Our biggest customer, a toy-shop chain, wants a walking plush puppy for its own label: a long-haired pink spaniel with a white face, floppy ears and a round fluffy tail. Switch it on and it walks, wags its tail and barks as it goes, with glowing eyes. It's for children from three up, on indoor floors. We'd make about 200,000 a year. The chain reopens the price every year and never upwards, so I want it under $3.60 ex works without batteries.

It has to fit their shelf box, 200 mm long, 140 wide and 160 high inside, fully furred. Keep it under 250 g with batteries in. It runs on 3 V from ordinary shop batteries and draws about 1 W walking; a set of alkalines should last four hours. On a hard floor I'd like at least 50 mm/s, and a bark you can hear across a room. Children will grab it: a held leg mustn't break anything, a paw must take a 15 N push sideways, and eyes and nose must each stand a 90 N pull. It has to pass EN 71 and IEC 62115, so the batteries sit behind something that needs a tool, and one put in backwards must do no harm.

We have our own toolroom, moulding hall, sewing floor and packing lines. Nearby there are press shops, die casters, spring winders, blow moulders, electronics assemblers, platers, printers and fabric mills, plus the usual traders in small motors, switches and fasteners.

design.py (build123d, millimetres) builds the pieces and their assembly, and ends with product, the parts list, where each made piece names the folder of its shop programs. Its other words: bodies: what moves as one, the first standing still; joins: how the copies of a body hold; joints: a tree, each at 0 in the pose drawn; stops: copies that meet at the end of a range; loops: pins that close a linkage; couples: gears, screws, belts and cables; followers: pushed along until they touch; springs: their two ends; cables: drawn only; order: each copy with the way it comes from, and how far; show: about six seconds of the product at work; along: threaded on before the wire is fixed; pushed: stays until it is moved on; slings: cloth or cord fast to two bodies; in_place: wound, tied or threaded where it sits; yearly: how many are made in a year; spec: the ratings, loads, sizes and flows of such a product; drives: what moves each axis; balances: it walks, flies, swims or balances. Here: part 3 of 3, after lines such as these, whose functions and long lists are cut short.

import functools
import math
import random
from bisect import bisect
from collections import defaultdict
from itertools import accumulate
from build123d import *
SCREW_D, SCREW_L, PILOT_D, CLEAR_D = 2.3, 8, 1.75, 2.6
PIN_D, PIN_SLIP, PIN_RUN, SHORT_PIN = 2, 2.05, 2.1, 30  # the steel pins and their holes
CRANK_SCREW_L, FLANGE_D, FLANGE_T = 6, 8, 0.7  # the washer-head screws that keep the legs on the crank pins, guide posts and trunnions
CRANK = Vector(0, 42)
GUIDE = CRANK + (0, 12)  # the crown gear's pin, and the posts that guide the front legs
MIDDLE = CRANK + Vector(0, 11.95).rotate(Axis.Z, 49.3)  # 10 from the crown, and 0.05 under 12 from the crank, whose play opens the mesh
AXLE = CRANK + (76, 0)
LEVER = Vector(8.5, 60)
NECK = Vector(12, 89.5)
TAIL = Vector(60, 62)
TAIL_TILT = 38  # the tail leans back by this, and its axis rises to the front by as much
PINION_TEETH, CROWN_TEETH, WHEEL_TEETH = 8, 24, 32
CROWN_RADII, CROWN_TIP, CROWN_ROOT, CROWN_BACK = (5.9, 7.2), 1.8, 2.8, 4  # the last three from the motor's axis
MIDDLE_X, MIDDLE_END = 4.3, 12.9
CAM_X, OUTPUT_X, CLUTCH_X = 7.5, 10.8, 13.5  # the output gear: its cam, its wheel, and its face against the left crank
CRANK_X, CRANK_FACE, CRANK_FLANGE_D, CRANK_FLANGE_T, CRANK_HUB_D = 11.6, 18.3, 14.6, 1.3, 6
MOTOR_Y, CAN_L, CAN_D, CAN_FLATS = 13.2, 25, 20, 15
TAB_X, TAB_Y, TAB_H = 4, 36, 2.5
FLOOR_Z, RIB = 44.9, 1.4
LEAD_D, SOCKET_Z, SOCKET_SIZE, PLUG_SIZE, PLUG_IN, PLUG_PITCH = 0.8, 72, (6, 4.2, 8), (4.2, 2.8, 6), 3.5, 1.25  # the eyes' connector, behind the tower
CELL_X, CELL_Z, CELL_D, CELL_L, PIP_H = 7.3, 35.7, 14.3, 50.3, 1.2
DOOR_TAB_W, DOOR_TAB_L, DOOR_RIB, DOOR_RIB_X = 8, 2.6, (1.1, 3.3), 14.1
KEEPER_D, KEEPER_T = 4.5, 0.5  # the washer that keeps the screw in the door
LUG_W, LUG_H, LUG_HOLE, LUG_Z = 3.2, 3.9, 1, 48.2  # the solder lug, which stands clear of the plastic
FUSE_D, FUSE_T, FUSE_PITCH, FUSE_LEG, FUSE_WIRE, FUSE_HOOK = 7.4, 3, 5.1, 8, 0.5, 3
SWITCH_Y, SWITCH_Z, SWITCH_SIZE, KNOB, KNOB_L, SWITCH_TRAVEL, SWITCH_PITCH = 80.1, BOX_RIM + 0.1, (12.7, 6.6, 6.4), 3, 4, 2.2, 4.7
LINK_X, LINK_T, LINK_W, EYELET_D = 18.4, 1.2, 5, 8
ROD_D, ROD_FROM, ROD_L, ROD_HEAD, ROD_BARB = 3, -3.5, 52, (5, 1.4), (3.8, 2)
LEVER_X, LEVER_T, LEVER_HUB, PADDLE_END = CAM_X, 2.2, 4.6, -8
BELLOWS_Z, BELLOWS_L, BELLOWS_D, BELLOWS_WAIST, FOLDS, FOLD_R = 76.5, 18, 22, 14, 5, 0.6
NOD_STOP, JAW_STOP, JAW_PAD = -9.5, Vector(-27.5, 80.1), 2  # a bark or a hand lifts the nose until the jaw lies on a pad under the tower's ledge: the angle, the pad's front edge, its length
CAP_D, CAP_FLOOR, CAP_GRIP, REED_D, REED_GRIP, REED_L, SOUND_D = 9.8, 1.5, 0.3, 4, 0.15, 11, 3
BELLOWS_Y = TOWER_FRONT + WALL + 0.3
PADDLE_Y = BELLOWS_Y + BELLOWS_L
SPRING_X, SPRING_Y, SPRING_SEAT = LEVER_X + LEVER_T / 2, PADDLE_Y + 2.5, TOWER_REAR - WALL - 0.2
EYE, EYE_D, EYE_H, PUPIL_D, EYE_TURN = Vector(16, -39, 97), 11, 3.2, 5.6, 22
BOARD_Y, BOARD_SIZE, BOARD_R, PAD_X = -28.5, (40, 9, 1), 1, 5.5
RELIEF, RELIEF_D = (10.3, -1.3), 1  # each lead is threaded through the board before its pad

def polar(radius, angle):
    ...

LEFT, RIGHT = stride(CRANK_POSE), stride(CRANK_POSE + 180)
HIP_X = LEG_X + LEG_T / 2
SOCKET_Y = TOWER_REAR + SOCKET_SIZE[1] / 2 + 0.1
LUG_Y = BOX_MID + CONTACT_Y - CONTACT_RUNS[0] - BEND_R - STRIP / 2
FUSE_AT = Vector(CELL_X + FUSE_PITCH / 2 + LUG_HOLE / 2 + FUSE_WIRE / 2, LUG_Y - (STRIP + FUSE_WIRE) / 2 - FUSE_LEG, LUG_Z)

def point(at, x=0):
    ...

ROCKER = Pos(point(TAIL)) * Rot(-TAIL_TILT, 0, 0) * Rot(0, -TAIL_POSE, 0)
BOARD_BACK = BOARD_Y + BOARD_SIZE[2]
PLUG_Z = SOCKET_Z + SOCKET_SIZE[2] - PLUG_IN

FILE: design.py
# ================================================================ product
PINK, WHITE, RED = "#f4549e", "#dedee4", "#d8231c"
X, Y, Z = [1, 0, 0], [0, 1, 0], [0, 0, 1]
TO_RIGHT, TO_FRONT, DOWN = [-1, 0, 0], [0, -1, 0], [0, 0, -1]
UP_TAIL = list((ROCKER * Pos(0, 0, 1)).position - ROCKER.position)
RATIOS = (WHEEL_TEETH / PINION_TEETH, WHEEL_TEETH / PINION_TEETH, CROWN_TEETH / PINION_TEETH)
SIDES = [("left", 1, 1, LEFT), ("right", 2, -1, RIGHT)]
BUTTONS = ["Eye-1", "Eye-2", "Nose-1"]
TAB_Z = GUIDE.Y + CAN_FLATS / 2 + TAB_H - 1
LEAD_Z, SWITCH_TOP = FLOOR_Z + RIB + 1.3, SWITCH_Z + SWITCH_SIZE[2] + 3


def made(material, finish, *names, **words):
    return {name: {"folder": name.lower().replace(" ", "_").replace("-", "_"), "material": material, "finish": finish, **words} for name in names}


def copies(name, *numbers):
    return [f"{name}-{n}" for n in numbers]


def hinge(name, on, moves, at, x=0, axis=X, **words):
    return {"name": name, "type": "hinge", "on": on, "moves": moves, "at": point(at, x), "axis": axis, **words}


def lead(colour, *runs):
    return {"d": LEAD_D, "finish": f"{colour} plastic", "through": [[body, list(at)] for body, points in runs for at in points]}


def to_motor(x):
    """Forward over the floor, under the middle screw, and up behind the motor to its tab."""
    return [(x / 2, 52, LEAD_Z), (x / 2, 45.5, LEAD_Z), (x, 42, 51), (x, 41.8, 60), (x, 40.2, TAB_Z + 0.4), (x, TAB_Y + 0.2, TAB_Z)]


def to_socket(way):
    """From the motor's tab along the roof, and up into the socket."""
    return [(way * TAB_X, TAB_Y - 0.2, TAB_Z - 0.3), (way * 5.5, 32, 64.3), (way * 3, SOCKET_Y + 4, 65), *[(way * PLUG_PITCH / 2, SOCKET_Y, SOCKET_Z - z) for z in (3, 0)]]


def to_eyes(way):
    """From the plug with slack past the neck bracket, and forward through the board to its pad."""
    top = PLUG_Z + PLUG_SIZE[2]
    return [("frame", [(way * PLUG_PITCH / 2, SOCKET_Y, top), (way * PLUG_PITCH / 2, SOCKET_Y, top + 2), (way * 7, 21.5, 89)]),
            ("head", [(way * 12.5, 17, 96.5), (way * 13, 2, 99), (way * 11, -15, 97), *[(way * RELIEF[0], y, EYE.Z + RELIEF[1]) for y in (BOARD_BACK + 3, BOARD_BACK, BOARD_Y)],
                      (way * (RELIEF[0] + PAD_X) / 2, BOARD_Y - 2.6, EYE.Z + RELIEF[1] / 2), (way * PAD_X, BOARD_Y, EYE.Z)])]


def put(names, way, travel):
    return {"put": [names] if isinstance(names, str) else names, "from": way, "travel": travel}


product = {
    "name": "Walking plush toy puppy",
    "yearly": 200000,
    "pieces": {
        **made("ABS", "#e8e4dc plastic", "Left chassis", "Right chassis", "Left front leg", "Right front leg", "Left rear leg", "Right rear leg", "Neck bracket"),
        **made("ABS", "white plastic", "Battery box", set=True),
        **made("ABS", "white plastic", "Battery door"),
        **made("HIPS", f"{PINK} plastic", "Left body shell", "Right body shell"),
        **made("HIPS", "white plastic", "Front head shell", "Rear head shell"),
        **made("acetal (POM)", "white plastic", "Motor pinion", "Middle gear", "Crank", "Bark lever", "Tail rocker"),
        **made("PP", "white plastic", "Reed cap"),
        **made("TPU", f"{PINK} plastic", "Tail rod"),
        **made("PA6", "#ece6cf plastic", "Crown gear", "Output gear"),
        **made("LDPE", "#eeeeea plastic", "Bellows", flexible=True),  # as blown, its wall is thicker at the waists and about half as thick at the crests
        **made("PS", "#4e2a0e plastic", "Eye", set=True),  # clear amber, so that the LED shines through
        **made("ABS", "black plastic", "Nose", set=True),
        **made("mild steel S235", "zinc steel", "Crank shaft"),
        **made("steel DC01", "zinc steel", "Side link"),
        **made("spring steel", "nickel", "End contact", "Bridge contact", flexible=True),
        **made("spring steel", "spring steel", "Return spring", "Clutch spring"),
        **made("FR4", "green plastic", "Eye board"),
        **made("fabric", f"{PINK} fabric", "Chest fur", "Back fur", "Hood fur", "Fringe fur", "Left ear", "Right ear", "Ear lining", "Pom-pom", "Pom-pom base",
               "Left front sleeve", "Right front sleeve", "Left rear sleeve", "Right rear sleeve"),
        **made("fabric", f"{WHITE} fabric", "Face cloth", "Belly panel", "Front leg panel", "Rear leg panel", "Front sole", "Rear sole"),
        **made("fabric", f"{RED} fabric", "Throat tab"),
        "Screw": {"bought": f"TAPPING {SCREW_D}x{SCREW_L}"},
        "Short pin": {"bought": f"ISO2338 {PIN_D}x{SHORT_PIN}"},
        "Crank screw": {"bought": f"washer-head tapping screw {SCREW_D} x {CRANK_SCREW_L}, flange {FLANGE_D}", "material": "cold-heading steel C10C", "finish": "zinc steel", "grams": 0.4,
                        "threads": [{"male": True, "d": SCREW_D, "pitch": -1, "from": [0, 0, 0], "to": [0, 0, -CRANK_SCREW_L]}]},
        "Screw keeper": {"bought": f"nylon retaining washer for a {SCREW_D} screw, {KEEPER_D} x {KEEPER_T}", "material": "PA6", "finish": "white plastic", "grams": 0.01},
        "Fuse": {"bought": "resettable PTC fuse, 6 V, holds 0.35 A, trips at 0.7 A", "material": "HDPE", "finish": "#d9b23a plastic", "grams": 0.3},
        "Cell": {"bought": "CELL AA", "grams": 23},
        "Motor": {"bought": "brushed DC motor size 130, 3 V 0.3 A, 6500 rpm, knurled shaft", "material": "mild steel S235", "finish": "zinc steel", "grams": 16},
        "Motor shaft": {"bought": "brushed DC motor size 130, 3 V 0.3 A, 6500 rpm, knurled shaft", "material": "steel C45", "finish": "steel", "grams": 0.8},
        "Switch": {"bought": "slide switch SS12D10, 30 V 2 A", "material": "mild steel S235", "finish": "nickel", "grams": 1.1},
        "Switch knob": {"bought": "slide switch SS12D10, 30 V 2 A", "material": "acetal (POM)", "finish": "black plastic", "grams": 0.1},
        "Capacitor": {"bought": "ceramic capacitor 100 nF 50 V", "material": "ceramic", "finish": "#c98a2e plastic", "grams": 0.1},
        "Eye socket": {"bought": "wire-to-wire socket, 2 poles, 1.25 mm pitch, keyed, 1 A", "material": "PA6", "finish": "white plastic", "grams": 0.2},
        "Eye plug": {"bought": "crimp plug, 2 poles, 1.25 mm pitch, keyed, 1 A", "material": "PA6", "finish": "white plastic", "grams": 0.1},
        "Reed": {"bought": f"squeaker reed insert {REED_D} x {REED_L}", "material": "PS", "finish": "white plastic", "grams": 0.1},
        "Bow": {"bought": "satin ribbon bow 20 mm", "material": "fabric", "finish": f"{RED} fabric", "grams": 0.2},
        "Collar": {"bought": "gold braided polyester cord 1 mm, breaks at 200 N", "material": "fabric", "finish": "#d2a13c fabric", "grams": 0.2},
        "Bell": {"bought": "jingle bell 10 mm", "material": "brass C260", "finish": "brass", "grams": 0.7}},
    "bodies": {
        "frame": ["Left chassis-1", "Right chassis-1"],
        "crank": ["Crank shaft-1", "Output gear-1", "Clutch spring-1", *copies("Crank", 1, 2), *copies("Crank screw", 1, 2)],
        "middle gear": ["Middle gear-1"],
        "crown gear": ["Crown gear-1"],
        "rotor": ["Motor shaft-1", "Motor pinion-1"],
        **{f"{hand} {end} leg": [f"{hand.title()} {end} leg-1", f"{hand.title()} {end} sleeve-1", f"{end.title()} leg panel-{n}", f"{end.title()} sole-{n}"]
           for hand, n, _, _ in SIDES for end in ("front", "rear")},
        **{f"{hand} link": [f"Side link-{n}"] for hand, n, _, _ in SIDES},
        "tail": ["Tail rocker-1", "Tail rod-1", "Pom-pom-1", "Pom-pom base-1"],
        "bark lever": ["Bark lever-1"],
        "head": ["Neck bracket-1", "Rear head shell-1", "Front head shell-1", "Eye board-1", *BUTTONS, "Face cloth-1", "Throat tab-1",
                 "Hood fur-1", "Fringe fur-1", "Left ear-1", "Right ear-1", *copies("Ear lining", 1, 2), "Bow-1", "Bow-2", *copies("Screw", 6, 7, 8, 9, 10, 12, 13)],
        "switch knob": ["Switch knob-1"]},
    "joins": [
        *[[name, "Crank shaft-1", "press"] for name in copies("Crank", 1, 2)],
        *[["Battery box-1", name, "stake"] for name in ("Bridge contact-1", "End contact-1", "End contact-2")],
        *[[name, "Front head shell-1", "stake"] for name in BUTTONS],
        ["Motor pinion-1", "Motor shaft-1", "press"], ["Capacitor-1", "Motor-1", "solder"], ["Fuse-1", "End contact-1", "solder"],
        ["Reed-1", "Reed cap-1", "press"], ["Reed cap-1", "Bellows-1", "press"], ["Tail rod-1", "Tail rocker-1", "snap"], ["Eye plug-1", "Eye socket-1", "press"],
        ["Face cloth-1", "Front head shell-1", "glue"], ["Belly panel-1", "Left chassis-1", "glue"], ["Belly panel-1", "Right chassis-1", "glue"],
        ["Pom-pom base-1", "Tail rod-1", "glue"], ["Collar-1", "Chest fur-1", "tie"], ["Collar-1", "Chest fur-1", "sew"],
        *[join for hand, n, _, _ in SIDES for end in ("front", "rear") for join in (
            [f"{end.title()} leg panel-{n}", f"{hand.title()} {end} leg-1", "glue"], [f"{end.title()} sole-{n}", f"{hand.title()} {end} leg-1", "glue"],
            [f"{hand.title()} {end} sleeve-1", f"{end.title()} leg panel-{n}", "sew"], [f"{hand.title()} {end} sleeve-1", f"{end.title()} sole-{n}", "sew"],
            [f"{hand.title()} {end} sleeve-1", "Chest fur-1" if end == "front" else "Back fur-1", "sew"])],
        *[[a + "-1", b + "-1", "sew"] for a, b in (("Chest fur", "Belly panel"), ("Back fur", "Belly panel"), ("Back fur", "Chest fur"), ("Hood fur", "Face cloth"), ("Throat tab", "Face cloth"),
                                                   ("Hood fur", "Back fur"), ("Fringe fur", "Hood fur"), ("Left ear", "Hood fur"), ("Right ear", "Hood fur"), ("Pom-pom", "Pom-pom base"),
                                                   ("Pom-pom", "Back fur"))],
        ["Ear lining-1", "Left ear-1", "sew"], ["Ear lining-2", "Right ear-1", "sew"],
        ["Bow-1", "Left ear-1", "sew"], ["Bow-2", "Right ear-1", "sew"], ["Bell-1", "Collar-1", "linked"]],
    # Sleeves, hood and pom-pom are sewn to the coat, and their knit backing folds and stretches as the limbs move. The coat takes a pull on the tail.
    "slings": [["Hood fur-1", "head", "frame"], ["Pom-pom-1", "tail", "frame"],
               *[[f"{hand.title()} {end} sleeve-1", f"{hand} {end} leg", "frame"] for hand, _, _, _ in SIDES for end in ("front", "rear")]],

    "joints": [
        hinge("walk", "frame", "crank", CRANK),
        hinge("middle gear", "frame", "middle gear", MIDDLE, MIDDLE_X),
        hinge("crown gear", "frame", "crown gear", GUIDE, CROWN_BACK),
        hinge("rotor", "frame", "rotor", (MOTOR_Y, GUIDE.Y), axis=Y),
        *[joint for hand, _, way, pose in SIDES for joint in (
            hinge(f"{hand} shoulder", "crank", f"{hand} front leg", pose[0], way * HIP_X),
            hinge(f"{hand} hook", "crank", f"{hand} link", pose[0], way * (LINK_X + LINK_T / 2)),
            hinge(f"{hand} hip", "frame", f"{hand} rear leg", AXLE, way * HIP_X))],
        hinge("wag", "frame", "tail", TAIL, axis=point(polar(1, -TAIL_TILT)), range=[-12, 33]),
        hinge("bark", "frame", "bark lever", LEVER, LEVER_X, range=[0, 16]),
        hinge("nod", "frame", "head", NECK, range=[NOD_STOP, 1]),
        {"name": "switch", "type": "slide", "on": "frame", "moves": "switch knob", "at": [SWITCH_TRAVEL / 2, SWITCH_Y, SWITCH_Z], "axis": X, "range": [-SWITCH_TRAVEL, 0]}],
    "stops": [*[{"joint": "switch", "at": at, "between": ["Switch knob-1", "Switch-1"]} for at in (-SWITCH_TRAVEL, 0)],
              {"joint": "nod", "at": NOD_STOP, "between": ["Front head shell-1", "Left chassis-1"]}, {"joint": "nod", "at": 1, "between": ["Front head shell-1", "Left body shell-1"]}],
    "loops": [
        *[pin for hand, _, way, pose in SIDES for pin in (
            {"between": [f"{hand} front leg", "frame"], "type": "slot", "at": point(GUIDE, way * HIP_X), "axis": X, "along": point(polar(1, 90 + pose[1]))},
            {"between": [f"{hand} link", f"{hand} rear leg"], "at": point(pose[2], way * (LINK_X + LINK_T / 2)), "axis": X})]],
    "couples": [
        # The motor turns the crown gear, and so on down to the output gear, which moves with the crank until its clutch slips.
        {"follows": "middle gear", "drive": "walk", "ratio": -RATIOS[0], "between": ["Middle gear-1", "Output gear-1"]},
        {"follows": "crown gear", "drive": "middle gear", "ratio": -RATIOS[1], "between": ["Crown gear-1", "Middle gear-1"]},
        {"follows": "rotor", "drive": "crown gear", "ratio": -RATIOS[2], "between": ["Motor pinion-1", "Crown gear-1"]}],
    "followers": [{"joint": "bark", "between": ["Bark lever-1", "Output gear-1"], "toward": 1},
                  {"joint": "nod", "between": ["Neck bracket-1", "Bark lever-1"], "toward": 1},
                  {"joint": "wag", "between": ["Tail rocker-1", "Left rear leg-1"], "pushed": True}],  # the slot drives the pin both ways
    "springs": [{"copy": "Return spring-1", "from": ["frame", [SPRING_X, SPRING_SEAT, BELLOWS_Z]], "to": ["bark lever", [SPRING_X, SPRING_Y, BELLOWS_Z]]},
                {"copy": "Clutch spring-1", "from": ["crank", point(CRANK, -CRANK_X)], "to": ["crank", point(CRANK, CAM_X)]},
                {"copy": "Bellows-1", "from": ["frame", [0, BELLOWS_Y, BELLOWS_Z]], "to": ["bark lever", [0, PADDLE_Y, BELLOWS_Z]]}],  # a bellows that only touches the lever, and fills again by its own folds
    "drives": [{"joint": "walk", "by": ["Motor-1", "Motor shaft-1"], "rated": 0.023, "peak": 0.045, "speed": 810}],
    "balances": True,
    # One rail: 3 V from two AA cells in series, on 28 AWG leads: 0.3 A running, 0.5 A while a leg is held, 0.8 A at the start or with jammed gears, which trips the fuse.
    # Plus: left end contact, fuse, red lead, slide switch, red lead, left motor tab. Minus: right motor tab, black lead, right end contact.
    # The switch is the motor's only driver and its stop; it is on as drawn. The capacitor and the eye board (2 x 10 mA) lie across the motor's tabs.
    # The eyes' pair ends in a socket that the chassis holds. The board's own pair is threaded through it, and is plugged in behind the neck once the head is shut.
    "cables": [
        lead("red", ("frame", [FUSE_AT + (FUSE_PITCH / 2, FUSE_LEG, 0), (11.5, 61, LEAD_Z), (7, 68, LEAD_Z - 0.3), (SWITCH_PITCH, 73.5, 45), (SWITCH_PITCH, 77, 41), (SWITCH_PITCH, SWITCH_Y, SWITCH_TOP)])),
        lead("red", ("frame", [(0, SWITCH_Y, SWITCH_TOP), (0, 77, 41), (0, 73.5, 45), (1, 68, LEAD_Z - 0.3), (2, 60, LEAD_Z), *to_motor(TAB_X)])),
        lead("black", ("frame", [(-CELL_X, LUG_Y, LUG_Z), *to_motor(-TAB_X)[1:]])),
        *[lead(colour, *runs) for colour, way in (("red", 1), ("black", -1)) for runs in ([("frame", to_socket(way))], to_eyes(way))]],
    # Motor, switch, socket and contacts are wired on the bench, and laid in as a harness. Gears, clutch and pivots are greased before the right chassis goes on.
    "order": [
        {"put": ["Left chassis-1"]},
        put(copies("Short pin", 1, 2, 3, 4), TO_RIGHT, 40),
        {"group": "crank shaft", "steps": [{"put": ["Crank-1"]}, put("Crank shaft-1", TO_RIGHT, 10), put("Output gear-1", TO_RIGHT, 35)]},
        put("@crank shaft", TO_RIGHT, 45),
        put("Bark lever-1", TO_RIGHT, 35),
        put("Middle gear-1", TO_RIGHT, 30),
        put("Crown gear-1", TO_RIGHT, 40),
        {"group": "motor", "steps": [{"put": ["Motor-1", "Motor shaft-1"]}, put("Motor pinion-1", TO_FRONT, 10), put("Capacitor-1", Z, 10)]},
        put("@motor", TO_RIGHT, 40),
        put("Return spring-1", TO_RIGHT, 35),
        put("Neck bracket-1", TO_RIGHT, 35),
        {"group": "bellows", "steps": [{"put": ["Bellows-1"]}, put("Reed cap-1", TO_FRONT, 5), put("Reed-1", TO_FRONT, 15)]},
        put("@bellows", TO_RIGHT, 40),
        {"group": "tail", "steps": [{"put": ["Tail rocker-1"]}, put("Tail rod-1", [-v for v in UP_TAIL], ROD_L + 2)]},
        put("@tail", TO_RIGHT, 45),
        put(["Switch-1", "Switch knob-1"], TO_RIGHT, 30),
        {"group": "battery box", "steps": [{"put": ["Battery box-1"]}, put(["Bridge contact-1", "End contact-1", "End contact-2"], Z, 20), put("Fuse-1", TO_FRONT, 3)]},
        put("@battery box", TO_RIGHT, 45),
        put("Eye socket-1", TO_RIGHT, 20),
        put("Clutch spring-1", TO_RIGHT, 30),
        put("Crank-2", TO_RIGHT, 15),  # the left crank's face lies on the anvil, and the jig holds the pins opposite
        put("Right chassis-1", TO_RIGHT, 45),
        put(copies("Screw", 1, 2, 3), TO_RIGHT, 30),
        *[step for hand, n, way, _ in SIDES for out in [[way, 0, 0]] for step in (
            put(f"Side link-{n}", out, 15), put(f"{hand.title()} front leg-1", out, 20), put(copies("Crank screw", n, n + 2), out, 15),
            put(f"{hand.title()} rear leg-1", out, 20), put(f"Crank screw-{n + 4}", out, 15), put(f"{hand.title()} body shell-1", out, 40))],
        put(copies("Screw", 4, 5), TO_RIGHT, 40),
        put("Rear head shell-1", Z, 50),
        put(copies("Screw", 6, 7), TO_FRONT, 30),
        {"group": "face cloth", "steps": [{"put": ["Face cloth-1"]}, put("Throat tab-1", DOWN, 5)]},
        {"group": "face", "steps": [{"put": ["Front head shell-1"]}, put("@face cloth", TO_FRONT, 45), put(BUTTONS, TO_FRONT, 20),
                                    put("Eye board-1", Y, 30), put("Screw-10", Y, 35)]},
        put("@face", TO_FRONT, 50),
        put(copies("Screw", 8, 9, 12, 13), Y, 35),
        put("Eye plug-1", Z, 5),
        # Skin, pom-pom and hood are machine-sewn inside out, turned and pulled on; the seam over the back and the rims of pom-pom and hood are then closed by hand
        {"group": "skin", "steps": [
            {"put": ["Belly panel-1"]}, put("Chest fur-1", Z, 10), put("Back fur-1", Z, 10),
            *[put(f"{hand.title()} {end} sleeve-1", [way, 0, 0], 30) for end in ("front", "rear") for hand, _, way, _ in SIDES],
            put(copies("Front leg panel", 1, 2) + copies("Rear leg panel", 1, 2), DOWN, 35), put(copies("Front sole", 1, 2) + copies("Rear sole", 1, 2), DOWN, 10)]},
        put("@skin", DOWN, 90),
        {"group": "pom-pom", "steps": [{"put": ["Pom-pom base-1"]}, put("Pom-pom-1", UP_TAIL, 5)]},
        put("@pom-pom", UP_TAIL, 30),
        {"group": "hood", "steps": [{"put": ["Hood fur-1"]}, put("Fringe fur-1", Z, 30), put("Ear lining-1", X, 20), put("Ear lining-2", TO_RIGHT, 20),
                                    put("Left ear-1", X, 30), put("Right ear-1", TO_RIGHT, 30), put(copies("Bow", 1, 2), Z, 20)]},
        put("@hood", Z, 100),
        {"put": ["Collar-1"], "in_place": "tied"},
        {"put": ["Bell-1"], "in_place": "threaded"},
        put(["Cell-1", "Cell-2"], DOWN, 50),  # it is sold without cells, and the buyer fits them
        put("Screw keeper-1", DOWN, 10),  # the screw cuts through it, and from then on stays in the door
        {"put": ["Battery door-1"], "path": [[0, -DOOR_TAB_L - 0.3, 0], [0, 0, -40]]},
        put("Screw-11", DOWN, 20)],
    "show": [{"move": {"switch": -SWITCH_TRAVEL}, "seconds": 0.4}, {"move": {"switch": 0}, "seconds": 0.4}, {"light": True, "seconds": 0.4}, {"move": {"walk": 1800}, "seconds": 4.8, "steady": True}],
    "spec": {"size": [120, 160, 140], "volts": 3, "watts": 1,
             "loads": [*[{"on": name, "newtons": 90, "way": TO_FRONT} for name in BUTTONS],  # the toy standard's pull, with the head held
                       {"on": "Left front leg-1", "newtons": 15, "way": X, "at": point((0, 10), HIP_X)}, {"on": "Right rear leg-1", "newtons": 15, "way": TO_RIGHT, "at": point((AXLE.X, 5), -HIP_X)}],  # a child's push
             "grams": 200},
}
